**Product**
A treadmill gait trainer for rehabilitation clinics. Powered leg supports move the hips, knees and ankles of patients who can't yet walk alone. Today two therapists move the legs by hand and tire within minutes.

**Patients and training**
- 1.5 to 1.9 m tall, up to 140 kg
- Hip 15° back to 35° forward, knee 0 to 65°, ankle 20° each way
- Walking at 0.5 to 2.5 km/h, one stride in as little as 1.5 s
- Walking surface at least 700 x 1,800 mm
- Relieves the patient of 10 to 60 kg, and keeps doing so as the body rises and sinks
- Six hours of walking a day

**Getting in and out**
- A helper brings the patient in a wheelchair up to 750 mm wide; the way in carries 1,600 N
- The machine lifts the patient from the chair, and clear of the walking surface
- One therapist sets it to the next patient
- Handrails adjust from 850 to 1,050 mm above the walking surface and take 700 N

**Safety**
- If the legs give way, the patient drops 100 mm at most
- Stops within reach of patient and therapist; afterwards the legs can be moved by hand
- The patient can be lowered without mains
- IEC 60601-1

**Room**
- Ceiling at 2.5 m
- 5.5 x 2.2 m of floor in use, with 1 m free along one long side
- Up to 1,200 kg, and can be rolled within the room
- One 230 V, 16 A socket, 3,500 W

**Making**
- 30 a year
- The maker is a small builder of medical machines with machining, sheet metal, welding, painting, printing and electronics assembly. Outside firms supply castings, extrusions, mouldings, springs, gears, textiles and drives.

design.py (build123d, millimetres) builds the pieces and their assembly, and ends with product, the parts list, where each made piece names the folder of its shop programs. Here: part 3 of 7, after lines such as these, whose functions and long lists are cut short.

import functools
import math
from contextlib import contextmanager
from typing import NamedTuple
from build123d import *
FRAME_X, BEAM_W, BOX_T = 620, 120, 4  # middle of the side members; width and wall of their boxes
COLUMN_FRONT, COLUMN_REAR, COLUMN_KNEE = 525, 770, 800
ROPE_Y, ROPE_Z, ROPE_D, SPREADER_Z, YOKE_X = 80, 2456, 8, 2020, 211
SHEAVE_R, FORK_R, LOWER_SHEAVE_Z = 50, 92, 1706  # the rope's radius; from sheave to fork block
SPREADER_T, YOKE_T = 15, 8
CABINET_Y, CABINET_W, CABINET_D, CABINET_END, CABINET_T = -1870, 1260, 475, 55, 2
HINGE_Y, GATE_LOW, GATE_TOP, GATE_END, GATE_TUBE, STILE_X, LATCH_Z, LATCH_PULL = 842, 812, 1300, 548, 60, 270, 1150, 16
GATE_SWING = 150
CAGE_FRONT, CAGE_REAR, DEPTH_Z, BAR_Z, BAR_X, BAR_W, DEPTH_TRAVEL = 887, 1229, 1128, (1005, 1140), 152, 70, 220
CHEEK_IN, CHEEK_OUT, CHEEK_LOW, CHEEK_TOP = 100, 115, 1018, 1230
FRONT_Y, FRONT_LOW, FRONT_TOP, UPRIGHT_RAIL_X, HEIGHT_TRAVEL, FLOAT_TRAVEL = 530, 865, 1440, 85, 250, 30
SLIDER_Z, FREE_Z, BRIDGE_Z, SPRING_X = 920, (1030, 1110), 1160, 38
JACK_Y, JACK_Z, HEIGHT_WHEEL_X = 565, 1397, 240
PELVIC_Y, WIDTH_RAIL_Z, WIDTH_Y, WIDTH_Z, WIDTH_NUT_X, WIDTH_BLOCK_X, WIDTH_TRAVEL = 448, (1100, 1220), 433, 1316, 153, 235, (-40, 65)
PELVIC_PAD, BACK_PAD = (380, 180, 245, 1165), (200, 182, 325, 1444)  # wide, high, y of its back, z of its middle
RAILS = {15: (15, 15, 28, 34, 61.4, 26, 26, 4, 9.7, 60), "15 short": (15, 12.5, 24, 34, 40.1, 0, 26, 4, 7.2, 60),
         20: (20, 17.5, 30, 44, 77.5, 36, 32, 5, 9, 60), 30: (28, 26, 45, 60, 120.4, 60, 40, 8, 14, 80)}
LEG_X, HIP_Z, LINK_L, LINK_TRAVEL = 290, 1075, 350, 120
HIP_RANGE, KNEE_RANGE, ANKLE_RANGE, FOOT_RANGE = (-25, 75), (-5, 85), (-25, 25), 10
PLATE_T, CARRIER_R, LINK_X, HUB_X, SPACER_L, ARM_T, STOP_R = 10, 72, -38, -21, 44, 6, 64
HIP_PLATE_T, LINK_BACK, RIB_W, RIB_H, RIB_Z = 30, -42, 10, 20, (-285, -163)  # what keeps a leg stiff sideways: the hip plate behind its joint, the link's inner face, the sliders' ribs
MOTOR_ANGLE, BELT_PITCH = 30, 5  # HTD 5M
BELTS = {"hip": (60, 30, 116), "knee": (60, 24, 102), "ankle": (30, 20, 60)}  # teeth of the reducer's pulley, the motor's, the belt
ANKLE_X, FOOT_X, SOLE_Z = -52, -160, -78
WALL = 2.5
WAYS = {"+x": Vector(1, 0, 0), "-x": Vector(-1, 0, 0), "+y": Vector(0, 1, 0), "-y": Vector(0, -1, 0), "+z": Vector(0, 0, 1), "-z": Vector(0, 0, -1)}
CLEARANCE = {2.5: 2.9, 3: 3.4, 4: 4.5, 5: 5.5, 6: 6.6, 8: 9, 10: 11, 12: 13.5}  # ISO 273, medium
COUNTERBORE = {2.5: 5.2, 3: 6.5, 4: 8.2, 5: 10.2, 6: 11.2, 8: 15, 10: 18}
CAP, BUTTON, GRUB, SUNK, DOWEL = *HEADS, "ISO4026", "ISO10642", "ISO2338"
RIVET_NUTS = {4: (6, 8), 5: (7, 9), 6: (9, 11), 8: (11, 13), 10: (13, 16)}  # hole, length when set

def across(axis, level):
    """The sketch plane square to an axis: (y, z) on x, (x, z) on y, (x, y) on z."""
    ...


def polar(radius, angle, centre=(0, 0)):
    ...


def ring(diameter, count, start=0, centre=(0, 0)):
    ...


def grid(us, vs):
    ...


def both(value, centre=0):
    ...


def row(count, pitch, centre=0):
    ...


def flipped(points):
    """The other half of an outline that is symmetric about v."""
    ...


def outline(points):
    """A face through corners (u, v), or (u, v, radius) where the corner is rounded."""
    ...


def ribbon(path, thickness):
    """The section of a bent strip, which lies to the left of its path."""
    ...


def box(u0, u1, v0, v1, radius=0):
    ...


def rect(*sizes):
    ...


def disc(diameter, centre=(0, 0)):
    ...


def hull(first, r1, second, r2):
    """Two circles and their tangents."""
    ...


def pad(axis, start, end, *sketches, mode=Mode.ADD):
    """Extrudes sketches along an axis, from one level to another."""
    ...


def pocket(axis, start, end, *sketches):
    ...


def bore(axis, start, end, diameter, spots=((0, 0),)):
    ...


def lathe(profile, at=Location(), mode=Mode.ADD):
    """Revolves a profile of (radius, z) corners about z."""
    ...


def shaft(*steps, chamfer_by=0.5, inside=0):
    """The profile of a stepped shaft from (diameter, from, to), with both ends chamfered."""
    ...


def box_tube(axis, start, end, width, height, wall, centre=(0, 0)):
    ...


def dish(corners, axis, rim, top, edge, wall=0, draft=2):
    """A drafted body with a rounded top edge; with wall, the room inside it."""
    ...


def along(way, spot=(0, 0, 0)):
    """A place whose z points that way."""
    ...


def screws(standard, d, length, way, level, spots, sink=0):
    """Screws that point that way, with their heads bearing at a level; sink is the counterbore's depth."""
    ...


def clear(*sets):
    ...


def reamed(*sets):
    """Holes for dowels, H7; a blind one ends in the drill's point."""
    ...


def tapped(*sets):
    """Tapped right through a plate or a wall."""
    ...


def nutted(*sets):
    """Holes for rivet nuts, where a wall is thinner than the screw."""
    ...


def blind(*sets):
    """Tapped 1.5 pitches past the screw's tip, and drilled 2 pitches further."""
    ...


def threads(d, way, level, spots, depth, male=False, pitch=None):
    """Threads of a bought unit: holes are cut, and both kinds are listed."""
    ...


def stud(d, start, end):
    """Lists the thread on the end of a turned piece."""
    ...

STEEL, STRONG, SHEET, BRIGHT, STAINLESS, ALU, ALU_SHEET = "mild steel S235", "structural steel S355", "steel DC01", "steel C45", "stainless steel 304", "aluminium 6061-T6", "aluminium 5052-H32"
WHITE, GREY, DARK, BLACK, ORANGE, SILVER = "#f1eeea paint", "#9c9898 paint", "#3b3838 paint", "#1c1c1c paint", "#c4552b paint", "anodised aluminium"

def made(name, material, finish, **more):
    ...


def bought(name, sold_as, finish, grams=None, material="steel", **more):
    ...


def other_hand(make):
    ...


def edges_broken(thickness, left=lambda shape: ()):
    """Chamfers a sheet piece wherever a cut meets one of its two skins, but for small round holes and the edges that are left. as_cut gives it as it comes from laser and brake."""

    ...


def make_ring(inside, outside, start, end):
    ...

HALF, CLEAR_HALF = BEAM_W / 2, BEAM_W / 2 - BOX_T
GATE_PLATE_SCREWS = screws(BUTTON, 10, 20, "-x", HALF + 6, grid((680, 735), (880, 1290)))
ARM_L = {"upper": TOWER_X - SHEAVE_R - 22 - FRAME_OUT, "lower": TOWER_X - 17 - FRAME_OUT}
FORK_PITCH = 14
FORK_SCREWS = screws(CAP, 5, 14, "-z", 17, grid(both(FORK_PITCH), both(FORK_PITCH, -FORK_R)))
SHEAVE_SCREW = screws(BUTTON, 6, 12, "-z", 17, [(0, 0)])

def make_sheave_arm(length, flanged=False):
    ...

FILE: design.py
@made("Upper sheave arm", ALU, WHITE)
def make_upper_sheave_arm():
    return make_sheave_arm(ARM_L["upper"])


@made("Lower sheave arm", ALU, WHITE)
def make_lower_sheave_arm():  # its flange takes the heads of the fork's screws, which keep the fork from turning
    return make_sheave_arm(ARM_L["lower"], flanged=True)


@made("Fork block", ALU, SILVER)
def make_fork_block():
    with BuildPart() as block:
        pad("z", -9, 9, rect(-22, 22, *both(22, -FORK_R), 3))
        bore("z", -9, 9, 5, grid(both(FORK_PITCH), both(FORK_PITCH, -FORK_R)))
        bore("z", -9, 9, CLEARANCE[10], [(0, -FORK_R)])
        bore("x", -22, 22, CLEARANCE[10], [(-FORK_R, 0)])
    return block.part


@made("Fork cheek", STEEL, ORANGE)
def make_fork_cheek():
    with BuildPart() as cheek:
        pad("z", 12, 17, outline([(-22, -FORK_R - 22, 4), (22, -FORK_R - 22, 4), (22, 22 - FORK_R, 30), (30, 30, 26), (-30, 30, 26), (-22, 22 - FORK_R, 30)]))
        bore("z", 12, 17, CLEARANCE[10], [(0, -FORK_R)])
        clear(FORK_SCREWS, SHEAVE_SCREW)
    return cheek.part


@made("Rope guard", STEEL, WHITE)
def make_rope_guard():
    with BuildPart() as guard:
        pad("z", 9, 12, rect(-68, 68, -68, 68, 44), rect(-22, 22, -FORK_R - 22, -60, 4))
        pocket("z", 9, 12, rect(-58, 58, -58, 58, 34), disc(CLEARANCE[10], (0, -FORK_R)))
        clear(FORK_SCREWS)
    return guard.part


@made("Sheave", ALU, WHITE)
def make_sheave():
    half = [(SHEAVE_R - 4, 1.5), (SHEAVE_R - 1.5, 4), (55, 6), (55, 10), (14.5, 10), (13.99, 9.5), (13.99, 2), (12, 2)]  # seats of two 6001, 28 N7
    with BuildPart() as sheave:
        lathe([*half, *((r, -z) for r, z in half[::-1])])
    return sheave.part


@bought("Sheave bearing inner ring", "BEARING 6001", "bright steel")
def make_sheave_bearing_inner_ring():
    return make_ring(12, 17.1, 0, 8)


@bought("Sheave bearing outer ring", "BEARING 6001", "bright steel")
def make_sheave_bearing_outer_ring():
    return make_ring(17.3, 28, 0, 8)


@made("Sheave axle", BRIGHT, "bright steel")
def make_sheave_axle():
    with BuildPart() as axle:
        lathe(shaft((11.99, -12, 12), inside=6))  # 12 g6: the inner rings slide on it
    return axle.part


@bought("Sheave shim", "shim ring DIN 988 12 x 17 x 1.9", "bright steel", 2)
def make_sheave_shim():  # four of them leave 0.4 of end play
    return make_ring(12.1, 17, 0.05, 1.95)


YOKE_PATH = [(140, -82), (62, 5, 45), (-62, 5, 45), (-140, -82)]
YOKE_SLOPE = math.atan2(YOKE_PATH[1][1] - YOKE_PATH[0][1], YOKE_PATH[0][0] - YOKE_PATH[1][0])
WEBBING_Y, HOOK_Z, HOOK_L, SEAM_FROM = 120, -157, 76, 20  # the seams begin SEAM_FROM beyond the hook's bars
LOOP_L, LOOP_R, LOOP_T = 62, 3.8, 1  # between the bars that a loop joins; its inner radius and its webbing
WEBBING_Z = YOKE_PATH[1][1] - (WEBBING_Y - YOKE_PATH[1][0]) * math.tan(YOKE_SLOPE)  # where a strap goes down through its yoke
SPREADER_LOW = YOKE_PATH[1][1] - SPREADER_T
SOCKET_SET_SCREW = screws(GRUB, 6, 6, "-x", 15.8, [(0, SPREADER_LOW - 21)])  # keeps the socket on the rope's stop when the rope is slack


@made("Spreader bar", STRONG, WHITE)
@edges_broken(SPREADER_T)
def make_spreader_bar():  # it tapers with its bending moment; with the yokes it yields at 10 kN, seven times the heaviest patient
    end = YOKE_X - 32
    with BuildPart() as bar:
        pad("z", SPREADER_LOW, SPREADER_LOW + SPREADER_T, outline([(end, -25), (end, 25), (0, 52, 200), (-end, 25), (-end, -25), (0, -52, 200)]))
        bore("z", SPREADER_LOW, SPREADER_LOW + SPREADER_T, 16)
    return bar.part


@made("Yoke", STRONG, WHITE)
def make_yoke():
    with BuildPart() as yoke:
        pad("x", -32, 32, ribbon(YOKE_PATH, YOKE_T))
        for turn in (0, 180):
            slot = Rot(0, 0, turn) * Pos(0, WEBBING_Y, WEBBING_Z) * Rot(-math.degrees(YOKE_SLOPE), 0, 0) * rect(-24, 24, -2, 14, 1)
            extrude(slot, YOKE_T + 1, both=True, mode=Mode.SUBTRACT)
    return yoke.part


@made("Rope socket", ALU, ORANGE)
def make_rope_socket():  # it is squeezed between the rope's stop and the bar; its spigot only locates it
    with BuildPart() as socket:
        lathe(shaft((44, SPREADER_LOW - 30, SPREADER_LOW), (16.08, SPREADER_LOW, SPREADER_LOW + SPREADER_T), chamfer_by=0.8, inside=8.5))
        bore("z", SPREADER_LOW - 30, SPREADER_LOW - 10, 20)
        SOCKET_SET_SCREW.cut(6, -7, 8)
    return socket.part


@bought("Rope stop", "swaged steel stop 19.6 x 38 on the stripped end of coated wire rope 8 (core 6, 7 x 19), proof loaded, breaks at 20 kN", "blackened steel", 80)
def make_rope_stop():
    with BuildPart() as stop:
        lathe(shaft((19.6, SPREADER_LOW - 48, SPREADER_LOW - 10), chamfer_by=0.8, inside=ROPE_D))
    return stop.part


@made("Harness strap", "fabric", "black fabric")
def make_harness_strap():
    half = [(WEBBING_Y, HOOK_Z + SEAM_FROM), (WEBBING_Y, WEBBING_Z, 4), YOKE_PATH[1]]
    with BuildPart() as strap:
        pad("x", -23, 23, ribbon(half + flipped(half), -2))
    return strap.part


@made("Clip tab", "fabric", "black fabric", flexible=True)
def make_clip_tab():  # a loop of webbing 25, laid round the bars; its ends overlap by 38 and are box-stitched
    lap, top = LOOP_R + LOOP_T + 0.05, LOOP_L + LOOP_R
    with BuildPart() as tab:
        pad("x", -12.5, 12.5, ribbon([(LOOP_R, SEAM_FROM + 38), (LOOP_R, -LOOP_R, 3.6), (-LOOP_R, -LOOP_R, 3.6), (-LOOP_R, top, 4.2), (lap, top, 4.2), (lap, SEAM_FROM)], LOOP_T))
    return tab.part

@bought("Snap hook", "screw-gate snap hook 7 x 80, 22 kN", "stainless steel", 65)
def make_snap_hook():
    path = across("y", 0) * rect(-23, 23, -HOOK_L, 0, 10).outer_wire()
    with BuildPart() as hook:
        add(Solid.sweep(Wire.make_circle(3.5, Plane(path @ 0, z_dir=path % 0)), path))
        pad("z", -52, -24, disc(13, (23, 0)))
    return hook.part


@bought("Buckle", "steel harness buckle with a plastic cover, for webbing 25, 15 kN", "#3a3a3c plastic", 120)
def make_buckle():
    bar = -HOOK_L - LOOP_L
    with BuildPart() as buckle:
        pad("y", -15, 10, outline([(-31, -228, 5), (31, -228, 5), (29, -165, 20), (20, -146, 5), (-20, -146, 5), (-29, -165, 20)]))
        for x in both(16):
            pad("x", x - 2.5, x + 2.5, hull((0, bar), 4, (0, -150), 5))
        pad("x", -16, 16, disc(7, (0, bar)))
    return buckle.part


# ---------------------------------------------------------------- guides, screws and wheels


def rail_section(size, play=0):
    wide, high = RAILS[size][:2]
    w, n = wide / 2 + play, 0.365 * wide + play
    half = [(w, -play), (w, 0.45 * high), (n, 0.58 * high), (n, 0.68 * high), (w, 0.8 * high), (w, high + play)]
    return outline(half + flipped(half))


def rail_screws(size, length, screw):
    high, *_, d, seat, pitch = RAILS[size][1:]
    return screws(CAP, d, screw, "-z", seat, grid(row(int((length - 14) // pitch) + 1, pitch), [0]), max(9, high - seat))


def block_holes(size):
    along_rail, across_rail = RAILS[size][5:7]
    return grid(both(along_rail / 2) if along_rail else [0], both(across_rail / 2))


def block_screws(size, grip, length, sink=0):
    top, d = RAILS[size][2], RAILS[size][7]
    return screws(CAP, d, length, "-z", top + grip - sink, block_holes(size), sink)


def make_rail(size, length):
    with BuildPart() as rail:
        pad("x", -length / 2, length / 2, rail_section(size))
        clear(rail_screws(size, length, 16))
    return rail.part


def make_block(size):
    top, wide, long, _, _, d = RAILS[size][2:8]
    with BuildPart() as block:
        pad("x", -0.32 * long, 0.32 * long, rect(*both(wide / 2), 4.5, top))
        pad("x", -long / 2, long / 2, rect(*both(wide / 2 - 0.5), 4.5, top - 1))
        pocket("x", -long / 2, long / 2, rail_section(size, 0.08))
        threads(d, "-z", top, block_holes(size), d + 2)
    return block.part


def lying(spot, x_way, z_way):
    return Plane(spot, WAYS[x_way], WAYS[z_way]).location


@bought("Rail block 20", "profile rail carriage 20, standard, 17.8 kN", "ground steel", 300)
def make_rail_block_20():
    return make_block(20)


@bought("Rail block 15", "profile rail carriage 15, standard, 11.4 kN", "ground steel", 180)
def make_rail_block_15():
    return make_block(15)


@bought("Rail block 30", "profile rail carriage 30, long, 47 kN, 0.9 kN m in pitch", "ground steel", 1160)
def make_rail_block_30():
    return make_block(30)


@bought("Link block", "profile rail carriage 15, low and short, 5.3 kN, 9.4 kN static", "ground steel", 90)
def make_link_block():
    return make_block("15 short")


@bought("Depth rail", "profile rail 30, 340 long", "ground steel", 1520)
def make_depth_rail():
    return make_rail(30, 340)


@bought("Height rail", "profile rail 20, 550 long", "ground steel", 1210)
def make_height_rail():
    return make_rail(20, 550)


@bought("Width rail", "profile rail 15, 640 long", "ground steel", 930)
def make_width_rail():
    return make_rail(15, 640)


@bought("Link rail", "profile rail 15, low, 216 long", "ground steel", 270)
def make_link_rail():
    return make_rail("15 short", 216)


def make_flanged_bush(inside, outside, flange, length):
    with BuildPart() as bush:
        lathe([(inside / 2 + 0.03, -length), (outside / 2 - 0.4, -length), (outside / 2, 0.8 - length), (outside / 2, 0), (flange / 2, 0), (flange / 2, 2), (inside / 2 + 0.03, 2)])
    return bush.part


@bought("Bush 12", "sintered bronze flanged bush 12 x 16 x 10", "bronze", 9, "bronze")
def make_bush_12():
    return make_flanged_bush(12, 16.04, 22, 10)


@bought("Bush 20", "sintered bronze flanged bush 20 x 26 x 20", "bronze", 35, "bronze")
def make_bush_20():
    return make_flanged_bush(20, 26.04, 32, 19)


def make_grommet(inside, hole, wall):
    """Its flange lies on the wall, and a barb catches behind it."""
    neck, barb = hole / 2 - 0.05, hole / 2 + 0.5
    with BuildPart() as grommet:
        lathe([(inside / 2, -wall - 2.5), (neck - 0.4, -wall - 2.5), (barb, -wall - 0.3), (neck, -wall - 0.3), (neck, 0), (hole / 2 + 3, 0), (hole / 2 + 3, 2, 1), (inside / 2, 2)])
    return grommet.part


@bought("Grommet 9", "snap-in cable grommet 9 / 6", "black rubber", 1, "rubber EPDM")
def make_grommet_9():
    return make_grommet(6, 9, 6)


@bought("Grommet 40", "snap-in cable grommet 40 / 37", "black rubber", 4, "rubber EPDM")
def make_grommet_40():
    return make_grommet(37, 40, BOX_T)


@bought("Hoop cord grip", "snap-in cord grip 40 for two cables of 6 to 8", "black rubber", 14, "rubber EPDM")
def make_hoop_cord_grip():
    with BuildPart() as grip:
        add(make_grommet(30, 40, BOX_T))
        pad("z", -BOX_T, 2, disc(32))
        bore("z", -BOX_T, 2, 7.5, grid(both(7), [0]))
    return grip.part


@bought("Grommet 44", "snap-in cable grommet 44 / 41", "black rubber", 4, "rubber EPDM")
def make_grommet_44():
    return make_grommet(41, 44, CABINET_T)


def make_block_nut():
    """The bronze nut of a Tr16 x 4 screw along z; it seats on its face at y = -13."""
    with BuildPart() as nut:
        pad("z", -15, 15, rect(-22, 22, -13, 13, 1))
        bore("z", -15, 15, 16.1)
        threads(6, "+y", -13, grid(both(15), [0]), 14)
    return nut.part


def nut_screws(grip, length, sink=0):
    return screws(CAP, 6, length, "+y", -13 - grip + sink, grid(both(15), [0]), sink)


WHEEL_SET_SCREW = screws(GRUB, 6, 6, "-x", 12, [(0, 8)])


def make_handwheel(diameter):
    r = diameter / 2
    with BuildPart() as wheel:
        lathe(shaft((25, 0, 24)))
        lathe(box(r - 13, r, 15, 28, 4))
        pad("z", 19.5, 23.5, *(hull((0, 0), 7, polar(r - 7, a), 4.5) for a in (60, 180, 300)))
        lathe([(0, 26), (2.4, 26), (2.4, 29), (5, 29), (5, 34), (8.5, 38), (9.5, 78, 5), (0, 78)], Pos(6.5 - r, 0, 0))
        bore("z", 0, 25, 12.04)
        threads(6, "-x", 12.5, [(0, 8)], 7)
    return wheel.part


@bought("Height handwheel", "spoked safety handwheel 100 with handle and push-to-engage coupling, bore 12", "black plastic", 230, "bakelite")
def make_height_handwheel():  # it stands still while the motor runs, and drives only when it is pushed in; it is drawn engaged
    return make_handwheel(100)


@bought("Width handwheel", "spoked handwheel 80 with handle, bore 12", "black plastic", 130, "bakelite")
def make_width_handwheel():
    return make_handwheel(80)


def pitch_radius(teeth):
    return teeth * BELT_PITCH / (2 * math.pi)


def belt_layout(large, small, teeth):
    """The distance of the axes at which the belt is taut, and the slant of its runs."""
    r1, r2, span = pitch_radius(large), pitch_radius(small), teeth * BELT_PITCH / 3
    for _ in range(30):
        slant = math.asin((r1 - r2) / span)
        span = (teeth * BELT_PITCH - r1 * (math.pi + 2 * slant) - r2 * (math.pi - 2 * slant)) / (2 * math.cos(slant))
    return span, slant


def make_timing_belt(large, small, teeth):  # its teeth are left off
    far = (belt_layout(large, small, teeth)[0], 0)
    with BuildPart() as belt:
        pad("z", 3, 12, hull((0, 0), pitch_radius(large) + 1.2, far, pitch_radius(small) + 1.2))
        pocket("z", 3, 12, hull((0, 0), pitch_radius(large) - 0.57, far, pitch_radius(small) - 0.57))
    return belt.part


def toothed(teeth, start, end):
    tip = pitch_radius(teeth) - 0.57
    pad("z", start, end, disc(2 * tip))
    bore("z", start, end, 3.2, ring(2 * tip - 1.2, teeth))


def make_motor_pulley(teeth, shaft_d, key):
    with BuildPart() as pulley:
        toothed(teeth, 1.5, 13.5)
        pad("z", 0, 1.5, disc(2 * pitch_radius(teeth) + 4))
        pad("z", 13.5, 15, disc(2 * pitch_radius(teeth) + 4))
        pocket("z", 0, 15, disc(shaft_d - 0.02), rect(0, shaft_d / 2 + 0.46 * key, *both(key / 2)))
    return pulley.part


def make_keyed_shaft(d, start, end, key, key_from, key_to):
    with BuildPart() as spindle:
        lathe(shaft((d, start, end)))
        pad("z", key_from, key_to, rect(0, d / 2 + 0.4 * key, *both(key / 2)))
    return spindle.part


# ---------------------------------------------------------------- gate

HINGE = Pos(-FRAME_X, HINGE_Y, 0)
GATE_FRONT, GATE_REAR = HINGE_Y - GATE_TUBE / 2, HINGE_Y + GATE_TUBE / 2
LUG_Z = (GATE_LOW - 32, GATE_TOP + 13)
LUG_SCREWS = screws(CAP, 8, 25, "-x", HALF + 6, grid((782, 798), [10]))
KEEPER_SCREWS = screws(CAP, 8, 25, "-x", HALF + 6, grid((790, 880), both(28, LATCH_Z)))
CAGE_SCREWS = screws(CAP, 8, 16, "+y", GATE_REAR - 3, grid(both(STILE_X), (1000, 1200)), GATE_TUBE)
PIVOT_T, OPEN_STOP_AT = 16, polar(GATE_TUBE / 2 + 10, GATE_SWING + 90, polar(115, GATE_SWING, (0, HINGE_Y)))
OPEN_STOP_SCREW = screws(CAP, 10, 45, "+z", 0, [OPEN_STOP_AT])
SHUT_STOP_SCREWS = screws(BUTTON, 8, 50, "+x", -HALF - 34, grid([GATE_FRONT - 17], both(13, LATCH_Z)))
GATE_HEAD_PATH = [(GATE_END - 6, GATE_TOP - 30), (GATE_END - 6, 1397, 20), (-20, 1397, 20), (-20, GATE_TOP - 30)]
GATE_HEAD_REAR = GATE_REAR + 30  # the head stands behind the upper rail, 34 from the height wheel's handle
PENDANT_AT = (820, 960)
PANEL_SEAM, RAIL_LEVELS = 402, (GATE_LOW + GATE_TUBE / 2, GATE_TOP - GATE_TUBE / 2)
PANEL_SCREWS, PANEL_STILE_SCREWS, SIDE_PANEL_SCREWS = (screws(BUTTON, 5, 12, "+y", GATE_FRONT - 2, spots) for spots in (grid(both(PANEL_SEAM - 16), RAIL_LEVELS), grid(both(STILE_X), [943]), grid((PANEL_SEAM + 16, 470), RAIL_LEVELS)))
CONDUIT_AT, GATE_SWITCH_AT = (140, 1335), (HINGE_Y, LATCH_Z - 28)
GATE_SWITCH_SCREW = screws(GRUB, 6, 6, "+z", LATCH_Z - 40, [(-45, HINGE_Y)])
STRIKE_T, LATCH_TIP, GATE_SWITCH_L = 4, GATE_END - 8, 70
STRIKE_FACE = GATE_END + STRIKE_T
LATCH_SWITCH_SCREW = screws(GRUB, 6, 6, "-x", 12, [(0, 8)])
RESCUE_AT = (862, 820)
RESCUE_SCREWS = screws(CAP, 4, 8, "-x", HALF + 8, grid(RESCUE_AT[:1], both(30, RESCUE_AT[1])))


def make_gate_plate(rear, *sets):
    with BuildPart() as plate:
        pad("x", HALF, HALF + 6, rect(650, rear, LUG_Z[0] - 4, LUG_Z[1] + 22, 28 if rear > HINGE_Y else 6))
        clear(GATE_PLATE_SCREWS, *sets)
    return plate.part


HINGE_PLATE_SCREWS = [LUG_SCREWS.moved(Pos(0, 0, z)) for z in LUG_Z]


@made("Latch plate", STEEL, GREY)
@edges_broken(6)
def make_latch_plate():
    with BuildPart() as plate:
        add(make_gate_plate(900, KEEPER_SCREWS))
        bore("x", HALF, HALF + 6, 22, [(HINGE_Y, LATCH_Z)])
        bore("x", HALF, HALF + 6, 9, [GATE_SWITCH_AT])
        tapped(RESCUE_SCREWS)
    return plate.part


@made("Hinge plate", STEEL, GREY)
@edges_broken(6)
def make_hinge_plate():
    return make_gate_plate(809, *HINGE_PLATE_SCREWS)


def make_hinge_lug(stop):
    x, y = OPEN_STOP_AT
    rear = [(round(x) - 20, HINGE_Y + 45, 15), (round(x) - 20, round(y) - 25, 15), (-HALF, round(y) - 25, 15)] if stop else [(-HALF, HINGE_Y + 45, 45)]
    with BuildPart() as lug:
        pad("z", 0, 20, outline([(-HALF, COLUMN_REAR), (HALF, COLUMN_REAR), (HALF, HINGE_Y + 45, 45), *rear]))
        bore("z", 0, 20, 26, [(0, HINGE_Y)])
        if stop:
            clear(OPEN_STOP_SCREW)
        blind(LUG_SCREWS, LUG_SCREWS.mirrored())
    return lug.part


@made("Lower hinge lug", STEEL, GREY)
def make_lower_hinge_lug():  # its tail carries the stop of the open gate
    return make_hinge_lug(True)


@made("Upper hinge lug", STEEL, GREY)
def make_upper_hinge_lug():
    return make_hinge_lug(False)


@made("Gate stop post", BRIGHT, "zinc steel")
def make_gate_stop_post():
    with BuildPart() as post:
        lathe(shaft((20, 0, 45)))
        bore("z", 0, 31, 10)
    return post.part


@made("Gate stop", ALU, SILVER)
def make_gate_stop():  # the shut gate lies against it, so that the latch finds its hole
    with BuildPart() as stop:
        pad("z", *both(-26, LATCH_Z), rect(-HALF - 34, -HALF - 4, GATE_FRONT - 32, GATE_FRONT - 2))
        clear(SHUT_STOP_SCREWS)
    return stop.part


@bought("Hinge pin", "shoulder screw ISO 7379 20 x 25, M16", "blackened steel", 160)
def make_hinge_pin():
    with BuildPart() as pin:
        lathe(shaft((16, -22, 0), (19.97, 0, 25), (30, 25, 39)))
        pocket("z", 31, 39, outline(ring(11.5, 6)))
        stud(16, 0, -22)
    return pin.part


@made("Gate pivot plate", STEEL, WHITE)
def make_gate_pivot_plate():
    with BuildPart() as plate:
        pad("z", 0, PIVOT_T, rect(*both(GATE_TUBE / 2), *both(GATE_TUBE / 2), 6))
        bore("z", 0, PIVOT_T, 16)
    return plate.part


def make_gate_tube(axis, start, end, holes=()):
    with BuildPart() as tube:
        box_tube(axis, start, end, GATE_TUBE, GATE_TUBE, 3)
        for way, first, last, d, spots in holes:
            bore(way, first, last, d, spots)
    return tube.part


@made("Gate hinge stile", STEEL, WHITE)
def make_gate_hinge_stile():
    return make_gate_tube("z", GATE_LOW - 10 + PIVOT_T, GATE_TOP + 10 - PIVOT_T)


@made("Gate latch stile", STEEL, WHITE)
def make_gate_latch_stile():
    return make_gate_tube("z", GATE_LOW, GATE_TOP, [("x", 20, 30, 25, [(0, LATCH_Z)]), ("x", -30, -20, 13, [(0, LATCH_Z)])])


@made("Strike plate", STRONG, WHITE)
def make_strike_plate():  # its slot stands upright, so that the pin goes in with the gate's end 7 high or low
    with BuildPart() as strike:
        pad("x", GATE_END, STRIKE_FACE, rect(*both(22, HINGE_Y), LATCH_Z - 42, LATCH_Z + 24, 4))
        pocket("x", GATE_END, STRIKE_FACE, hull((HINGE_Y, LATCH_Z - 5), 6.5, (HINGE_Y, LATCH_Z + 5), 6.5))
    return strike.part


@made("Switch boss", STEEL, WHITE)
def make_switch_boss():
    with BuildPart() as boss:
        lathe(shaft((24, 0, 16), inside=12.2))
        LATCH_SWITCH_SCREW.cut(6, -1, 8)
    return boss.part


@made("Gate inner stile", STEEL, WHITE)
def make_gate_inner_stile():
    spots = [(0, seat.Z) for seat in CAGE_SCREWS.seats[:2]]  # the heads pass the front wall and bear on the rear one
    return make_gate_tube("z", GATE_LOW + GATE_TUBE, GATE_TOP - GATE_TUBE, [("y", -30, 0, COUNTERBORE[8], spots), ("y", 0, 30, CLEARANCE[8], spots), ("y", -30, 0, RIVET_NUTS[5][0], [(0, PANEL_STILE_SCREWS.seats[0].Z)])])


@made("Gate rail", STEEL, WHITE)
def make_gate_rail():
    spots = [(side * seat.X, 0) for seat in (PANEL_SCREWS.seats[0], *SIDE_PANEL_SCREWS.seats[::2]) for side in (1, -1)]
    return make_gate_tube("x", GATE_TUBE / 2 - FRAME_X, GATE_END - GATE_TUBE, [("y", -30, 0, RIVET_NUTS[5][0], spots)])


@made("Gate head", SHEET, WHITE)
@edges_broken(2)
def make_gate_head():
    with BuildPart() as head:
        pad("y", GATE_REAR + 2, GATE_HEAD_REAR - 2, ribbon(GATE_HEAD_PATH, 2))
    return head.part


@made("Gate head face", SHEET, WHITE)
@edges_broken(2)
def make_gate_head_face():
    with BuildPart() as face:
        pad("y", 0, 2, outline(GATE_HEAD_PATH))
        bore("y", 0, 2, 44, [CONDUIT_AT])
    return face.part


@made("Gate panel", SHEET, WHITE)
@edges_broken(2)
def make_gate_panel():
    with BuildPart() as panel:
        pad("y", GATE_FRONT - 2, GATE_FRONT, rect(*both(PANEL_SEAM - 1), GATE_LOW - 8, GATE_TOP, 3))
        pocket("y", GATE_FRONT - 2, GATE_FRONT, rect(*both(STILE_X - 32), CHEEK_LOW - 8, GATE_TOP - 62, 6))
        clear(CAGE_SCREWS, PANEL_SCREWS, PANEL_STILE_SCREWS)
    return panel.part


@made("Gate side panel", SHEET, WHITE)
@edges_broken(2)
def make_gate_side_panel():
    with BuildPart() as panel:
        pad("y", GATE_FRONT - 2, GATE_FRONT, rect(PANEL_SEAM + 1, GATE_END - 4, GATE_LOW - 8, GATE_TOP, 3))
        clear(SIDE_PANEL_SCREWS)
    return panel.part


@made("Latch keeper", ALU, SILVER)
def make_latch_keeper():
    with BuildPart() as keeper:
        pad("x", -HALF - 4, HALF, rect(COLUMN_REAR + 2, 895, *both(40, LATCH_Z), 4))
        bore("x", -HALF - 4, HALF, 20, [(HINGE_Y, LATCH_Z)])
        bore("x", -HALF - 4, HALF, 12.1, [GATE_SWITCH_AT])
        GATE_SWITCH_SCREW.cut(6, 0, 12)
        blind(KEEPER_SCREWS, SHUT_STOP_SCREWS)
    return keeper.part


PLUNGER = "index plunger 12, stroke 16, smooth body 20 for gluing, spring loaded"


@bought("Latch body", PLUNGER, "zinc steel", 170)
def make_latch_body():
    with BuildPart() as body:
        lathe([(6.05, -HALF - 4), (9.97, -HALF - 4), (9.97, HALF + 6), (14, HALF + 6), (14, HALF + 14), (6.05, HALF + 14), (6.05, LATCH_PULL + 6), (8, LATCH_PULL + 6), (8, 0), (6.05, 0)])
    return body.part


@bought("Latch pin", PLUNGER, "black plastic", 150)
def make_latch_pin():
    tip = LATCH_TIP - FRAME_X
    with BuildPart() as pin:
        lathe([(0, tip), (4, tip), (6, tip + 4), (6, 0), (7.8, 0), (7.8, 6), (6, 6), (6, HALF + 14.2), (10, HALF + 14.2), (10, HALF + 22), (19, HALF + 28, 3), (19, HALF + 38, 4), (0, HALF + 38)])
    return pin.part


@bought("Gate switch", "inductive safety switch 12 x 70, smooth barrel, 24 V, range 4", "stainless steel", 42)
def make_gate_switch():  # one sees the shut gate; one inside the stile sees the pin's tip only when that stands 10 or more through the strike
    with BuildPart() as switch:
        lathe(shaft((12, 0, GATE_SWITCH_L)))
    return switch.part


@bought("Pendant", "pendant station 24 V with stop button, hold-to-run up and down for two drives, start and reset, magnet back and spiral cable", "#e9b520 plastic", 450, "PP")
def make_pendant():
    with BuildPart() as pendant:
        pad("x", 0, 34, rect(-30, 30, -100, 100, 10))
        pad("x", 34, 38, *(disc(18, spot) for spot in grid(both(13), row(3, 34, -30))))
        pad("x", 34, 50, disc(32, (0, 62)))
    return pendant.part


@bought("Rescue switch", "guarded hold-to-run push button in a box, 2 NO, 24 V", "#e9b520 plastic", 110, "PC")
def make_rescue_switch():
    (y, z), face = RESCUE_AT, HALF + 6
    with BuildPart() as switch:
        pad("x", face, face + 2, rect(*both(8, y), *both(36, z), 4))
        pad("x", face, face + 32, rect(*both(20, y), *both(22, z), 4))
        pad("x", face + 32, face + 44, disc(32, RESCUE_AT))
        bore("x", face + 38, face + 44, 26, [RESCUE_AT])
        clear(RESCUE_SCREWS)
    return switch.part


@bought("Proximity switch", "inductive proximity switch M8 x 1, 32 long, 24 V, NPN, range 3 on all metals", "stainless steel", 15)
def make_proximity_switch():  # set 1.5 from the finger by its thread
    with BuildPart() as switch:
        lathe(shaft((8, 0, 32)))
        threads(8, "+z", 0, [(0, 0)], 32, male=True, pitch=1)
    return switch.part


# ---------------------------------------------------------------- depth stage

CAGE_MID, SADDLE_L = (CAGE_FRONT + CAGE_REAR) / 2, CAGE_REAR - CAGE_FRONT - DEPTH_TRAVEL
SADDLE_Y, CHEEK_REAR = CAGE_FRONT + SADDLE_L / 2, CAGE_FRONT + SADDLE_L
BARS = [Pos(x, CAGE_MID, z) for x in both(BAR_X) for z in BAR_Z]
BAR_SCREWS = [screws(CAP, 6, 20, way, level, grid(both(22), [10]), sink) for way, level, sink in (("+y", CAGE_FRONT - CAGE_MID - 8, 7), ("-y", CAGE_REAR - CAGE_MID + 8, 7))]
ON_BAR = lying((0, 0, 20), "+y", "+z")
SADDLE_BLOCK = ON_BAR * Pos(SADDLE_Y - CAGE_MID, 0, 0)
SADDLE_LOW, SADDLE_T, CAGE_SIDE = 20 + RAILS[30][2], 25, BAR_X + BAR_W / 2
SADDLE_TOP_SCREWS = block_screws(30, SADDLE_T, 25, 9).moved(SADDLE_BLOCK)
SADDLE_SIDE_SCREWS = screws(CAP, 6, 30, "+x", CHEEK_IN - BAR_X, grid(both(12, SADDLE_Y - CAGE_MID), [SADDLE_LOW + SADDLE_T / 2]))
SADDLE_DOWELS = screws(DOWEL, 8, 30, "+x", CHEEK_IN - BAR_X, grid(both(47, SADDLE_Y - CAGE_MID), [SADDLE_LOW + SADDLE_T / 2]))  # they pass the legs' moment from cheek to saddle; their holes are reamed through both, screwed together
CAGE_SIDE_SCREWS = screws(CAP, 6, 20, "-x", CAGE_SIDE + 6, grid(row(4, 80, CAGE_MID), [z + 10 for z in BAR_Z]))
CHEEK_SCREWS = screws(CAP, 6, 20, "+y", FRONT_Y + 7, grid(both((CHEEK_IN + CHEEK_OUT) / 2), (1110, 1160, 1210)), 7)
CROSSBAR_SCREWS = screws(CAP, 6, 30, "-x", CHEEK_OUT, grid((CHEEK_REAR - 50, CHEEK_REAR - 22), [DEPTH_Z - 23]))
DEPTH_NUT = lying((0, CHEEK_REAR - 36, DEPTH_Z), "+x", "-y")
CRANK_HOUSING_SCREWS = screws(CAP, 6, 20, "-z", 8, ring(62, 4, 45))
CRANK_HOUSING = along("+y", (0, CAGE_REAR + 15, DEPTH_Z))
DEPTH_SCREW = "lead screw Tr16 x 4, 320 long, ends turned to 12, with bronze block nut"


@made("Cage front plate", ALU, SILVER)
def make_cage_front_plate():
    with BuildPart() as plate:
        pad("y", GATE_REAR, CAGE_FRONT, rect(-295, 295, 980, 1262, 12))
        pocket("y", GATE_REAR, CAGE_FRONT, rect(*both(CHEEK_OUT + 7), CHEEK_LOW - 8, CHEEK_TOP + 8, 7), *(rect(x, x * 1.75, 1045, 1120, 10) for x in both(138)))
        clear(*(BAR_SCREWS[0].moved(bar) for bar in BARS))
        tapped(CAGE_SCREWS)
    return plate.part


@made("Cage rear plate", ALU, SILVER)
def make_cage_rear_plate():
    with BuildPart() as plate:
        pad("y", CAGE_REAR, CAGE_REAR + 15, rect(*both(CAGE_SIDE), 995, 1240, 12))
        pocket("y", CAGE_REAR, CAGE_REAR + 15, disc(30, (0, DEPTH_Z)), rect(-105, 105, 1020, 1072, 14), rect(-105, 105, 1184, 1218, 14))
        clear(*(BAR_SCREWS[1].moved(bar) for bar in BARS))
        tapped(CRANK_HOUSING_SCREWS.moved(CRANK_HOUSING))
    return plate.part


@made("Rail bar", ALU, SILVER)
def make_rail_bar():
    sides = CAGE_SIDE_SCREWS.only(0, 2, 4, 6).seen_from(BARS[0])
    with BuildPart() as bar:
        pad("z", 0, 20, rect(*both(BAR_W / 2), *both(CAGE_MID - CAGE_FRONT)))
        tapped(rail_screws(30, 340, 25).moved(ON_BAR))
        blind(*BAR_SCREWS, sides)
    return bar.part


@made("Cage side plate", ALU, SILVER)
@edges_broken(6)
def make_cage_side_plate():  # makes one deep beam of the two bars
    low, high = BAR_Z[0], BAR_Z[1] + 20
    with BuildPart() as plate:
        pad("x", CAGE_SIDE, CAGE_SIDE + 6, rect(CAGE_FRONT + 1, CAGE_REAR - 1, low, high, 4))
        bore("x", CAGE_SIDE, CAGE_SIDE + 6, 76, grid(row(3, 106, CAGE_MID), [(low + high) / 2]))
        clear(CAGE_SIDE_SCREWS)
    return plate.part


@made("Saddle", ALU, SILVER)
def make_saddle():
    with BuildPart() as saddle:
        pad("z", SADDLE_LOW, SADDLE_LOW + SADDLE_T, rect(CHEEK_OUT - BAR_X, 33, *both(SADDLE_L / 2, SADDLE_Y - CAGE_MID)))
        clear(SADDLE_TOP_SCREWS)
        blind(SADDLE_SIDE_SCREWS)
        reamed(SADDLE_DOWELS)
    return saddle.part


@made("Carriage cheek", ALU, SILVER)
def make_carriage_cheek():
    front = FRONT_Y + 15
    with BuildPart() as cheek:
        pad("x", CHEEK_IN, CHEEK_OUT, outline([(front, 1090), (760, CHEEK_LOW, 40), (CHEEK_REAR, CHEEK_LOW, 6), (CHEEK_REAR, CHEEK_TOP, 6), (front, CHEEK_TOP)]))
        pocket("x", CHEEK_IN, CHEEK_OUT, *(rect(y, y + 80, 1150, 1212, 12) for y in (585, 685, 785)), hull((610, 1112), 18, (850, 1090), 26))
        clear(CROSSBAR_SCREWS, *(SADDLE_SIDE_SCREWS.moved(bar) for bar in BARS[:2]))
        blind(CHEEK_SCREWS)
        reamed(*(SADDLE_DOWELS.moved(bar) for bar in BARS[:2]))
    return cheek.part


@made("Nut crossbar", ALU, SILVER)
def make_nut_crossbar():
    with BuildPart() as bar:
        pad("z", DEPTH_Z - 33, DEPTH_Z - 13, rect(-CHEEK_IN, CHEEK_IN, CHEEK_REAR - 61, CHEEK_REAR - 11))
        clear(nut_screws(20, 30).moved(DEPTH_NUT))
        blind(CROSSBAR_SCREWS, CROSSBAR_SCREWS.mirrored())
    return bar.part


@made("Crank housing", ALU, SILVER)
def make_crank_housing():
    with BuildPart() as housing:
        lathe(shaft((29.95, -10, 0), (80, 0, 8), (48, 8, 40), inside=16))
        clear(CRANK_HOUSING_SCREWS)
    return housing.part


@bought("Depth screw", DEPTH_SCREW, "bright steel", 480)
def make_depth_screw():
    with BuildPart() as screw:
        lathe(shaft((16, CAGE_FRONT - CAGE_REAR + 8, -12.1), (12, -12.1, 66)))
    return screw.part


@bought("Depth nut", DEPTH_SCREW, "bronze", 230, "bronze")
def make_depth_nut():
    return make_block_nut()


@bought("Crank", "crank handle 100, bore 12", "black paint", 260)
def make_crank():
    with BuildPart() as crank:
        lathe(shaft((25, 0, 26)))
        pad("z", 14, 24, hull((0, 0), 11, (-100, 0), 9))
        lathe([(0, 24), (6, 24), (6, 32), (11, 36), (12, 92, 6), (0, 92)], Pos(-100, 0, 0))
        bore("z", 0, 26, 12.04)
        threads(6, "-x", 12.5, [(0, 8)], 7)
    return crank.part


# ---------------------------------------------------------------- height and float stage

BLOCK_TOP = FRONT_Y - RAILS[20][2]
SPRING_Y, PELVIC_BACK = BLOCK_TOP - 20, PELVIC_Y + 12
HEIGHT_RAILS = [lying((x, FRONT_Y, 1155), "+z", "-y") for x in both(UPRIGHT_RAIL_X)]
SLIDER_BLOCKS = [lying((x, FRONT_Y, SLIDER_Z), "+z", "-y") for x in both(UPRIGHT_RAIL_X)]
FREE_BLOCKS = [lying((x, FRONT_Y, z), "+z", "-y") for x in both(UPRIGHT_RAIL_X) for z in FREE_Z]
SLIDER_SCREWS, FREE_SCREWS = block_screws(20, 40, 45), block_screws(20, 52, 50, 7)
HEIGHT_NUT = Pos(0, JACK_Y, SLIDER_Z)
HEIGHT_NUT_SCREWS = nut_screws(JACK_Y - 13 - PELVIC_BACK, 100).moved(HEIGHT_NUT)
SLOT = (SLIDER_Z - 20, SLIDER_Z + 20 + HEIGHT_TRAVEL)  # the tongue stops at its ends
JACK_SCREWS = screws(CAP, 6, 20, "+y", FRONT_Y + 7, grid(both(25), both(25, JACK_Z)), 7)
SHAFT_BRACKET_SCREWS = screws(CAP, 5, 20, "+y", FRONT_Y + 6, grid(both(60), both(22, JACK_Z)), 6)
LIFT_BELT = (20, 20, 40)
LIFT_SLANT, LIFT_SLIDE, LIFT_MOTOR_X = -36, 2, -70  # the motor's plate slides so far each way along the belt
LIFT_MOTOR_AT = polar(belt_layout(*LIFT_BELT)[0], LIFT_SLANT, (JACK_Y, JACK_Z))
LIFT_MOTOR_SCREWS = screws(CAP, 4, 14, "-x", -65, ring(35, 4, 9, LIFT_MOTOR_AT))
LIFT_PLATE_SCREWS = screws(CAP, 5, 14, "+x", LIFT_MOTOR_X, [polar(36, LIFT_SLANT + a, LIFT_MOTOR_AT) for a in both(125)])
LIFT_GUARD_PATH = [(FRONT_Y + 15, JACK_Z - 61), (JACK_Y + 73, JACK_Z - 61, 26), (JACK_Y + 73, JACK_Z + 32, 40), (FRONT_Y + 15, JACK_Z + 32)]
LIFT_GUARD_SCREWS = [screws(BUTTON, 4, 10, way, level, [(60, JACK_Y + 16)]) for way, level in (("+z", JACK_Z - 61 - WALL), ("-z", JACK_Z + 32 + WALL))]
BRIDGE_SCREWS = screws(CAP, 6, 20, "+y", PELVIC_Y, grid(both(17), [BRIDGE_Z + 10]))
JACK, LIFT_MOTOR = "screw jack: bevel gearbox 1 to 1 with through shaft, lead screw Tr16 x 4 and bronze block nut", "planetary gear motor 42, 24 V 60 W, 200 rpm, 2.5 N m, with multi-turn absolute encoder and brake with hand release"


@made("Front plate", ALU, SILVER)
def make_front_plate():
    with BuildPart() as plate:
        pad("y", FRONT_Y, FRONT_Y + 15, rect(*both(CHEEK_OUT + 3), FRONT_LOW, FRONT_TOP, 8))
        pocket("y", FRONT_Y, FRONT_Y + 15, rect(-30, 30, *SLOT, 7), rect(-40, 40, 1220, 1335, 12))
        clear(CHEEK_SCREWS, JACK_SCREWS, SHAFT_BRACKET_SCREWS)
        tapped(*(rail_screws(20, 550, 20).moved(rail) for rail in HEIGHT_RAILS))
    return plate.part


@made("Driven slider", ALU, SILVER)
def make_driven_slider():
    with BuildPart() as slider:
        pad("y", PELVIC_BACK, BLOCK_TOP, rect(-108, 108, *both(35, SLIDER_Z), 4))
        clear(HEIGHT_NUT_SCREWS, *(SLIDER_SCREWS.moved(block) for block in SLIDER_BLOCKS))
        bore("z", SLIDER_Z + 13, SLIDER_Z + 35, 10, grid(both(SPRING_X), [SPRING_Y]))
    return slider.part


@made("Slider tongue", ALU, SILVER)
def make_slider_tongue():
    with BuildPart() as tongue:
        pad("y", BLOCK_TOP, JACK_Y - 13, rect(-22, 22, *both(20, SLIDER_Z), 2))
        clear(HEIGHT_NUT_SCREWS)
    return tongue.part


@made("Spring rod", BRIGHT, "zinc steel")
def make_spring_rod():  # its shoulder and its washer end the float
    shoulder, top = BRIDGE_Z - FLOAT_TRAVEL - SLIDER_Z - 35, BRIDGE_Z + 20 + FLOAT_TRAVEL - SLIDER_Z - 35
    with BuildPart() as rod:
        lathe(shaft((10, -15, -3), (7.6, -3, 0), (21, 0, shoulder), (12, shoulder, top)))
        bore("z", top - 16, top, 6)
        stud(10, -15, -3)
    return rod.part


@bought("Rod washer", "large washer ISO 7093 M6", "zinc steel", 3)
def make_rod_washer():
    return make_ring(6.4, 18, 0, 1.6)


FLOAT_SPRING = {"wire": 4, "outer": 32, "active_coils": 30, "free_length": 300, "fitted_length": BRIDGE_Z - SLIDER_Z - 35, "ends": "closed"}


@made("Float spring", "spring steel", "blackened steel")
def make_float_spring():
    return make_ring(FLOAT_SPRING["outer"] - 2 * FLOAT_SPRING["wire"], FLOAT_SPRING["outer"], 0, FLOAT_SPRING["fitted_length"])


@made("Spring bridge", ALU, SILVER)
def make_spring_bridge():
    with BuildPart() as bridge:
        pad("z", BRIDGE_Z, BRIDGE_Z + 20, rect(-58, 58, PELVIC_BACK, BLOCK_TOP))
        bore("z", BRIDGE_Z, BRIDGE_Z + 20, 13, grid(both(SPRING_X), [SPRING_Y]))
        blind(BRIDGE_SCREWS)
    return bridge.part


@made("Free slider", ALU, SILVER)
def make_free_slider():
    with BuildPart() as slider:
        pad("y", PELVIC_BACK, BLOCK_TOP, rect(-23, 23, FREE_Z[0] - 30, FREE_Z[1] + 30, 3))
        clear(*(FREE_SCREWS._replace(sink=0).moved(Pos(-UPRIGHT_RAIL_X, 0, 0) * block) for block in FREE_BLOCKS[:2]))
    return slider.part


@bought("Jack housing", JACK, "black paint", 900, "aluminium")
def make_jack_housing():
    with BuildPart() as housing:
        pad("x", -33, 33, rect(FRONT_Y + 15, JACK_Y + 24, *both(35, JACK_Z), 3))
        bore("x", -33, 33, 12.1, [(JACK_Y, JACK_Z)])
        bore("z", JACK_Z - 35, JACK_Z, 16.1, [(0, JACK_Y)])
        threads(6, "+y", FRONT_Y + 15, grid(both(25), both(25, JACK_Z)), 14)
    return housing.part


@bought("Jack shaft", JACK, "bright steel", 470)
def make_jack_shaft():
    return make_keyed_shaft(12, -HEIGHT_WHEEL_X - 22, HEIGHT_WHEEL_X + 22, 4, 37, 52)


@bought("Jack screw", JACK, "bright steel", 720)
def make_jack_screw():
    with BuildPart() as screw:
        lathe(shaft((16, SLIDER_Z - 30, JACK_Z - 6.5)))
    return screw.part


@bought("Jack nut", JACK, "bronze", 230, "bronze")
def make_jack_nut():
    return make_block_nut()


def lift_slot(spot, width):
    return hull(polar(-LIFT_SLIDE, LIFT_SLANT, spot), width / 2, polar(LIFT_SLIDE, LIFT_SLANT, spot), width / 2)


def make_shaft_bracket(motor):
    corners = LIFT_GUARD_PATH if motor else [(FRONT_Y + 15, JACK_Z + 32), (FRONT_Y + 15, JACK_Z - 32), (JACK_Y + 20, JACK_Z - 32, 18), (JACK_Y + 20, JACK_Z + 32, 18)]
    with BuildPart() as bracket:
        pad("x", 55, 65, outline(corners))
        bore("x", 55, 65, 16, [(JACK_Y, JACK_Z)])
        blind(SHAFT_BRACKET_SCREWS)
        if motor:
            pocket("x", 55, 65, lift_slot(LIFT_MOTOR_AT, 43))  # the motor's pulley goes through it into the belt
            tapped(LIFT_PLATE_SCREWS.mirrored())
            blind(*LIFT_GUARD_SCREWS)
    return bracket.part


@made("Shaft bracket", ALU, SILVER)
def make_plain_shaft_bracket():
    return make_shaft_bracket(False)


@made("Lift motor bracket", ALU, SILVER)
def make_lift_motor_bracket():
    return other_hand(lambda: make_shaft_bracket(True))


@made("Lift motor plate", STEEL, "zinc steel")
def make_lift_motor_plate():  # it tensions the belt, and its two screws are reached from outside
    ears = [(seat.Y, seat.Z) for seat in LIFT_PLATE_SCREWS.seats]
    with BuildPart() as plate:
        pad("x", LIFT_MOTOR_X, -65, *(hull(LIFT_MOTOR_AT, 26, ear, 10) for ear in ears))
        pocket("x", LIFT_MOTOR_X, -65, disc(25.3, LIFT_MOTOR_AT), *(lift_slot(ear, CLEARANCE[5]) for ear in ears))
        clear(LIFT_MOTOR_SCREWS)
    return plate.part


@made("Lift belt guard", "PA12", BLACK)
def make_lift_belt_guard():
    path = [(y + 0.5 * (y < JACK_Y), *rest) for y, *rest in LIFT_GUARD_PATH]
    with BuildPart() as guard:
        pad("x", -65, -33.6, ribbon(path, -WALL))
        pad("x", -35.8, -33.6, outline(path))
        pocket("x", -36, -33, hull((FRONT_Y, JACK_Z), 7, (JACK_Y, JACK_Z), 7))
        clear(*(s.mirrored() for s in LIFT_GUARD_SCREWS))
    return guard.part


@bought("Lift motor", LIFT_MOTOR, "black paint", 890)
def make_lift_motor():
    with BuildPart() as motor:
        lathe([(0, -135), (19, -135, 2), (19, -48), (21, -48), (21, 0), (12.5, 0), (12.5, 2), (4.05, 2), (4.05, -20), (0, -20)])
        pad("z", -114, -110, rect(15, 42, -4, 4, 2))  # this lever latches the brake open for the handwheels
        threads(4, "-z", 0, ring(35, 4, 9), 10)
    return motor.part


@bought("Lift motor shaft", LIFT_MOTOR, "bright steel", 20)
def make_lift_motor_shaft():
    return make_keyed_shaft(8, -19.8, 33, 3, 19, 32)


@bought("Jack pulley", "timing pulley HTD 5M, 20 teeth, bore 12 with keyway and set screw", SILVER, 30, "aluminium")
def make_jack_pulley():
    return make_motor_pulley(20, 12, 4)

@bought("Lift motor pulley", "timing pulley HTD 5M, 20 teeth, without flanges, bore 8 with keyway and set screw", SILVER, 27, "aluminium")
def make_lift_motor_pulley():
    with BuildPart() as pulley:
        toothed(LIFT_BELT[1], 0, 15)
        pocket("z", 0, 15, disc(7.98), rect(0, 5.4, -1.5, 1.5))
    return pulley.part


@bought("Small motor pulley", "timing pulley HTD 5M, 20 teeth, bore 8 with keyway and set screw", SILVER, 32, "aluminium")
def make_small_motor_pulley():
    return make_motor_pulley(20, 8, 3)


@bought("Lift belt", "timing belt HTD 5M, 9 wide, 200 long", "black rubber", 7, "rubber", flexible=True)
def make_lift_belt():
    return make_timing_belt(*LIFT_BELT)


# ---------------------------------------------------------------- width stage and pads

COUPLING_Y = PELVIC_Y - RAILS[15][2]
WIDTH_RAILS = [lying((0, PELVIC_Y, z), "+x", "-y") for z in WIDTH_RAIL_Z]
WIDTH_BLOCKS = [Pos(215, 0, 0) * rail for rail in WIDTH_RAILS]
COUPLING_BLOCK_SCREWS = block_screws(15, 20, 20, 5)
WIDTH_NUT = lying((WIDTH_NUT_X, WIDTH_Y, WIDTH_Z), "+z", "+x") * Rot(0, 0, 180)
WIDTH_BLOCK_SCREWS = screws(CAP, 5, 20, "-y", PELVIC_BACK, grid([WIDTH_BLOCK_X + 10], both(16, WIDTH_Z)))
HIP = Pos(LEG_X, ROPE_Y, HIP_Z)
HIP_PLATE_SCREWS = screws(CAP, 8, 25, "-x", PLATE_T, grid([COUPLING_Y - 10 - ROPE_Y], (8, 62, 108, 160)))
PAD_POSTS = {"pelvic": grid(both(60), [1195]), "back": grid([0], both(22, BACK_PAD[3]))}
POST_REAR_SCREWS = screws(CAP, 8, 25, "-y", PELVIC_BACK, [spot for spots in PAD_POSTS.values() for spot in spots])
WIDTH_SCREW = "lead screw Tr16 x 4, right and left hand, 560 long, with two bronze block nuts"


@made("Pelvic plate", ALU, SILVER)
def make_pelvic_plate():
    ear = both(15, WIDTH_BLOCK_X + 8)
    half = [(115, 992, 8), (115, 1078, 10), (325, 1078, 8), (325, 1242, 8), (ear[0], 1242, 10), (ear[0], WIDTH_Z + 26, 6), (ear[1], WIDTH_Z + 26, 6), (ear[1], 1242, 10), (30, 1242, 20), (24, BACK_PAD[3] + 42, 16)]
    with BuildPart() as plate:
        pad("y", PELVIC_Y, PELVIC_BACK, outline(half + flipped(half)))
        pocket("y", PELVIC_Y, PELVIC_BACK, *(rect(x, x * 2.3, 1125, 1195, 14) for x in both(128)), rect(-45, 45, 1010, 1075, 14))
        clear(BRIDGE_SCREWS, WIDTH_BLOCK_SCREWS, WIDTH_BLOCK_SCREWS.mirrored(), POST_REAR_SCREWS, *(FREE_SCREWS.moved(block) for block in FREE_BLOCKS))
        tapped(*(rail_screws(15, 640, 20).moved(rail) for rail in WIDTH_RAILS))
    return plate.part


@made("Width screw block", ALU, SILVER)
def make_width_screw_block():
    with BuildPart() as block:
        pad("x", WIDTH_BLOCK_X, WIDTH_BLOCK_X + 20, outline([(PELVIC_Y, WIDTH_Z - 24), (PELVIC_Y, WIDTH_Z + 24), (WIDTH_Y - 14, WIDTH_Z + 24, 10), (WIDTH_Y - 14, WIDTH_Z - 24, 10)]))
        bore("x", WIDTH_BLOCK_X, WIDTH_BLOCK_X + 20, 16, [(WIDTH_Y, WIDTH_Z)])
        blind(WIDTH_BLOCK_SCREWS)
    return block.part


@bought("Width screw", WIDTH_SCREW, "bright steel", 980)
def make_width_screw():
    collar, shoulder = WIDTH_NUT_X - 15 + WIDTH_TRAVEL[0], WIDTH_BLOCK_X - 2.1
    with BuildPart() as screw:
        lathe(shaft((12, -280, -shoulder), (16, -shoulder, -collar), (20, -collar, collar), (16, collar, shoulder), (12, shoulder, 280)))
    return screw.part


@bought("Width nut", WIDTH_SCREW, "bronze", 230, "bronze")
def make_width_nut():
    return make_block_nut()


@made("Left leg coupling", ALU, SILVER)
def make_left_leg_coupling():
    with BuildPart() as coupling:
        pad("y", COUPLING_Y - 20, COUPLING_Y, outline([(185, 1070, 10), (LEG_X, 1070), (LEG_X, 1248), (168, 1248, 12), (168, WIDTH_Z + 24, 6), (134, WIDTH_Z + 24, 6), (134, 1180, 30)]))
        pocket("y", COUPLING_Y - 20, COUPLING_Y, rect(185, 255, 1130, 1190, 12))
        clear(nut_screws(20, 30).moved(WIDTH_NUT), *(COUPLING_BLOCK_SCREWS.moved(block) for block in WIDTH_BLOCKS))
        blind(HIP_PLATE_SCREWS.moved(HIP))
    return coupling.part


@made("Right leg coupling", ALU, SILVER)
def make_right_leg_coupling():
    return other_hand(make_left_leg_coupling)


def make_pad_post(length):
    with BuildPart() as post:
        lathe(shaft((20, 0, length)))
        bore("z", 0, 20, 8)
        bore("z", length - 20, length, 8)
    return post.part


@made("Pelvic pad post", ALU, SILVER)
def make_pelvic_pad_post():
    return make_pad_post(PELVIC_Y - PELVIC_PAD[2])


@made("Back pad post", ALU, SILVER)
def make_back_pad_post():
    return make_pad_post(PELVIC_Y - BACK_PAD[2])


def pad_screws(which, sizes):
    return screws(CAP, 8, 16, "+y", sizes[2] - 4, PAD_POSTS[which])


STRAP_W, STRAP_T, STRAP_BAR_T = 50, 2, 4
STRAP_BARS = {"pelvic": Pos(150, PELVIC_PAD[2], PELVIC_PAD[3]), "back": Pos(75, BACK_PAD[2], BACK_PAD[3] + 5)}
STRAP_BAR_SCREWS = screws(CAP, 5, 14, "-y", STRAP_T + STRAP_BAR_T, grid([0], both(14)))


def strap_screws(which):
    left = STRAP_BAR_SCREWS.moved(STRAP_BARS[which])
    return left, left.mirrored()


def make_pad_plate(which, sizes):
    wide, high, back, middle = sizes
    with BuildPart() as plate:
        pad("y", back - 4, back, rect(*both(wide / 2 - 2), *both(high / 2 - 2, middle), 22))
        clear(pad_screws(which, sizes))
        nutted(*strap_screws(which))
    return plate.part


def make_cushion(which, sizes):
    wide, high, back, middle = sizes
    with BuildPart() as cushion:
        add(dish(box(*both(wide / 2), *both(high / 2, middle), 24), "y", back - 4, back - 52, 14, draft=3))
        bore("y", back - 13, back - 4, 18, [*PAD_POSTS[which], *((seat.X, seat.Z) for s in strap_screws(which) for seat in s.seats)])
    return cushion.part


@made("Pelvic pad plate", ALU_SHEET, BLACK)
@edges_broken(4)
def make_pelvic_pad_plate():
    return make_pad_plate("pelvic", PELVIC_PAD)


@made("Back pad plate", ALU_SHEET, BLACK)
def make_back_pad_plate():
    return make_pad_plate("back", BACK_PAD)


@made("Pelvic cushion", "foam", "#262425 foam")
def make_pelvic_cushion():
    return make_cushion("pelvic", PELVIC_PAD)


@made("Back cushion", "foam", "#262425 foam")
def make_back_cushion():
    return make_cushion("back", BACK_PAD)


@made("Chest strap", "fabric", "black fabric")
def make_chest_strap():  # hook-and-loop webbing, 660 long: the pair closes round a chest of 1.25 m
    y, z, low = BACK_PAD[2], BACK_PAD[3], PELVIC_PAD[3] - 70
    with BuildPart() as strap:
        pad("y", y, y + STRAP_T, outline([(58, z - 22, 4), (128, z - 26, 14), (140, z - 80, 60), (95, z - 175, 60), (95, low), (95 + STRAP_W, low), (95 + STRAP_W, z - 185, 60), (196, z - 75, 80), (160, z + 30, 40), (58, z + 32, 4)]))
        pad("x", 95, 95 + STRAP_W, ribbon([(y, low), (y, low - 10, 4), (y + 8.2, low - 10, 4), (y + 8.2, low + 150)], STRAP_T))
        clear(strap_screws("back")[0])
    return strap.part


@made("Pelvic strap", "fabric", "black fabric")
def make_pelvic_strap():  # hook-and-loop webbing: the pair closes over hips of 420 x 300 with 180 of overlap, and takes the hip drives' reaction; it lies folded on the cushion
    wide, _, back, z = PELVIC_PAD
    side, face = wide / 2 + 0.2, back - 52
    path = [(STRAP_BARS["pelvic"].position.X - 16, back), (side, back, 2), (side, face, 12), (4, face, 4), (4, face - 8.2, 4), (side - 4, face - 8.2, 2), (side - 4, face - 12.4, 2), (8, face - 12.4)]
    with BuildPart() as strap:
        pad("z", *both(-STRAP_W / 2, z), ribbon(path, STRAP_T))
        clear(strap_screws("pelvic")[0])
    return strap.part


@made("Strap bar", STEEL, BLACK)
def make_strap_bar():  # clamps a strap over its whole width
    with BuildPart() as bar:
        pad("y", STRAP_T, STRAP_T + STRAP_BAR_T, rect(-10, 10, *both(STRAP_W / 2 + 1), 3))
        clear(STRAP_BAR_SCREWS)
    return bar.part


# ---------------------------------------------------------------- leg joints

# Hollow strain wave units: flange across, thick, bolt circle; body; below and above the seat; input end below the seat; bore; output across, bolt circle; input across, bolt circle; thread
REDUCERS = {25: (115, 9, 102, 90, 27.5, 21, 33.5, 29, 76, 57, 42, 35.5, 4), 17: (84, 7, 74, 64, 28.5, 20, 35.5, 19, 54, 40, 32, 25.5, 3)}
SERVOS = {60: (50, 70, 5, 14, 30, 5), 40: (30, 46, 4, 8, 25, 3)}  # flange: pilot, bolt circle, thread, shaft, its length, key
OUTWARD, INWARD, DOWN_LINK = along("+x"), along("-x"), Pos(0, 0, -LINK_L)
ARM_X = PLATE_T + SPACER_L
MOTOR_AT = {joint: polar(belt_layout(*BELTS[joint])[0], 180 if joint == "ankle" else MOTOR_ANGLE) for joint in BELTS}
FINGER = {"hip": 60, "knee": 180, "ankle": 270}  # where the hub's stop finger, or the foot arm, points
SWEEP = {joint: sorted(FINGER[joint] + sense * end for end in span) for joint, span, sense in (("hip", HIP_RANGE, -1), ("knee", KNEE_RANGE, 1), ("ankle", ANKLE_RANGE, -1))}
# The finger's edge reaches a switch 1.5 degrees before the end of the range, and a stop 1.5 after it.
STOP_REACH, STOP_PAD_T = 38.5, 3  # from the finger to the middle of a hip's or knee's stop, in degrees
STOP_ANGLES = {joint: (low - beyond, high + beyond) for (joint, (low, high)), beyond in zip(SWEEP.items(), (STOP_REACH + 1.5, STOP_REACH + 1.5, 44.5))}
ARC_STOP_SCREWS, ARC_STOP_DOWEL = screws(CAP, 6, 30, "-z", 20, [polar(STOP_R, a) for a in both(9.5)]), screws(DOWEL, 5, 28, "-z", 20, [(STOP_R, 0)])
SWITCH_AT = {joint: [polar(r, low - beyond), polar(r, high + beyond)] for (joint, (low, high)), r, beyond in zip(SWEEP.items(), (63, 63, 49), (6.5, 6.5, 25))}
SEAT = {"hip": 0, "knee": 0, "ankle": ANKLE_X}
SPACER_SCREWS = screws(BUTTON, 6, 60, "-x", ARM_X + ARM_T, [polar(63, MOTOR_ANGLE + a) for a in (73, 180, -63)])
JUNCTION_AT = along("+x", (PLATE_T, 0, 0)) * Rot(0, 0, MOTOR_ANGLE)
JUNCTION_SCREWS = screws(CAP, 3, 8, "-z", 2, grid([64], both(19)))
ANKLE_SPACER_SCREWS = screws(BUTTON, 6, 60, "-x", PLATE_T, [polar(52, a) for a in (*both(45, 90), *both(24, 270))])
ENCODER_SCREWS = screws(CAP, 3, 8, "-z", 2, grid([0], both(23)))
LINK_SCREWS = screws(CAP, 4, 20, "+x", LINK_X + 2, ring(REDUCERS[25][9], 12), LINK_X + 2 - LINK_BACK)
FOOT_ARM_X = ANKLE_X - REDUCERS[17][5]
FOOT_ARM_SCREWS = screws(CAP, 3, 12, "+x", FOOT_ARM_X - PLATE_T + 2, ring(REDUCERS[17][9], 12), 2)
DRIVE_COVER_SCREWS = screws(BUTTON, 4, 10, "-x", ARM_X + ARM_T + 4, [polar(64, a) for a in both(30, MOTOR_ANGLE)], 30)


def flange_screws(size):
    _, thick, circle, *_, d = REDUCERS[size]
    return screws(CAP, d, {25: 18, 17: 12}[size], "-z", thick, ring(circle, 12))


def pulley_screws(size):
    return screws(CAP, 3, 12, "-z", 8, ring(REDUCERS[size][11], 6), 7)


ANKLE_STOP_SCREWS = screws(CAP, 6, 20, "-x", -SPACER_L, [polar(49, a) for a in STOP_ANGLES["ankle"]])


def stop_places(joint):
    return [along("-x", (SEAT[joint], 0, 0)) * Rot(0, 0, -a) for a in STOP_ANGLES[joint]]


def motor_place(joint):
    return along("+x", (PLATE_T if joint == "ankle" else ARM_X + ARM_T, *MOTOR_AT[joint])) * Rot(0, 0, 180 if joint == "ankle" else MOTOR_ANGLE)


ANKLE_NUT_D, ANKLE_NUT_T = 56, 4
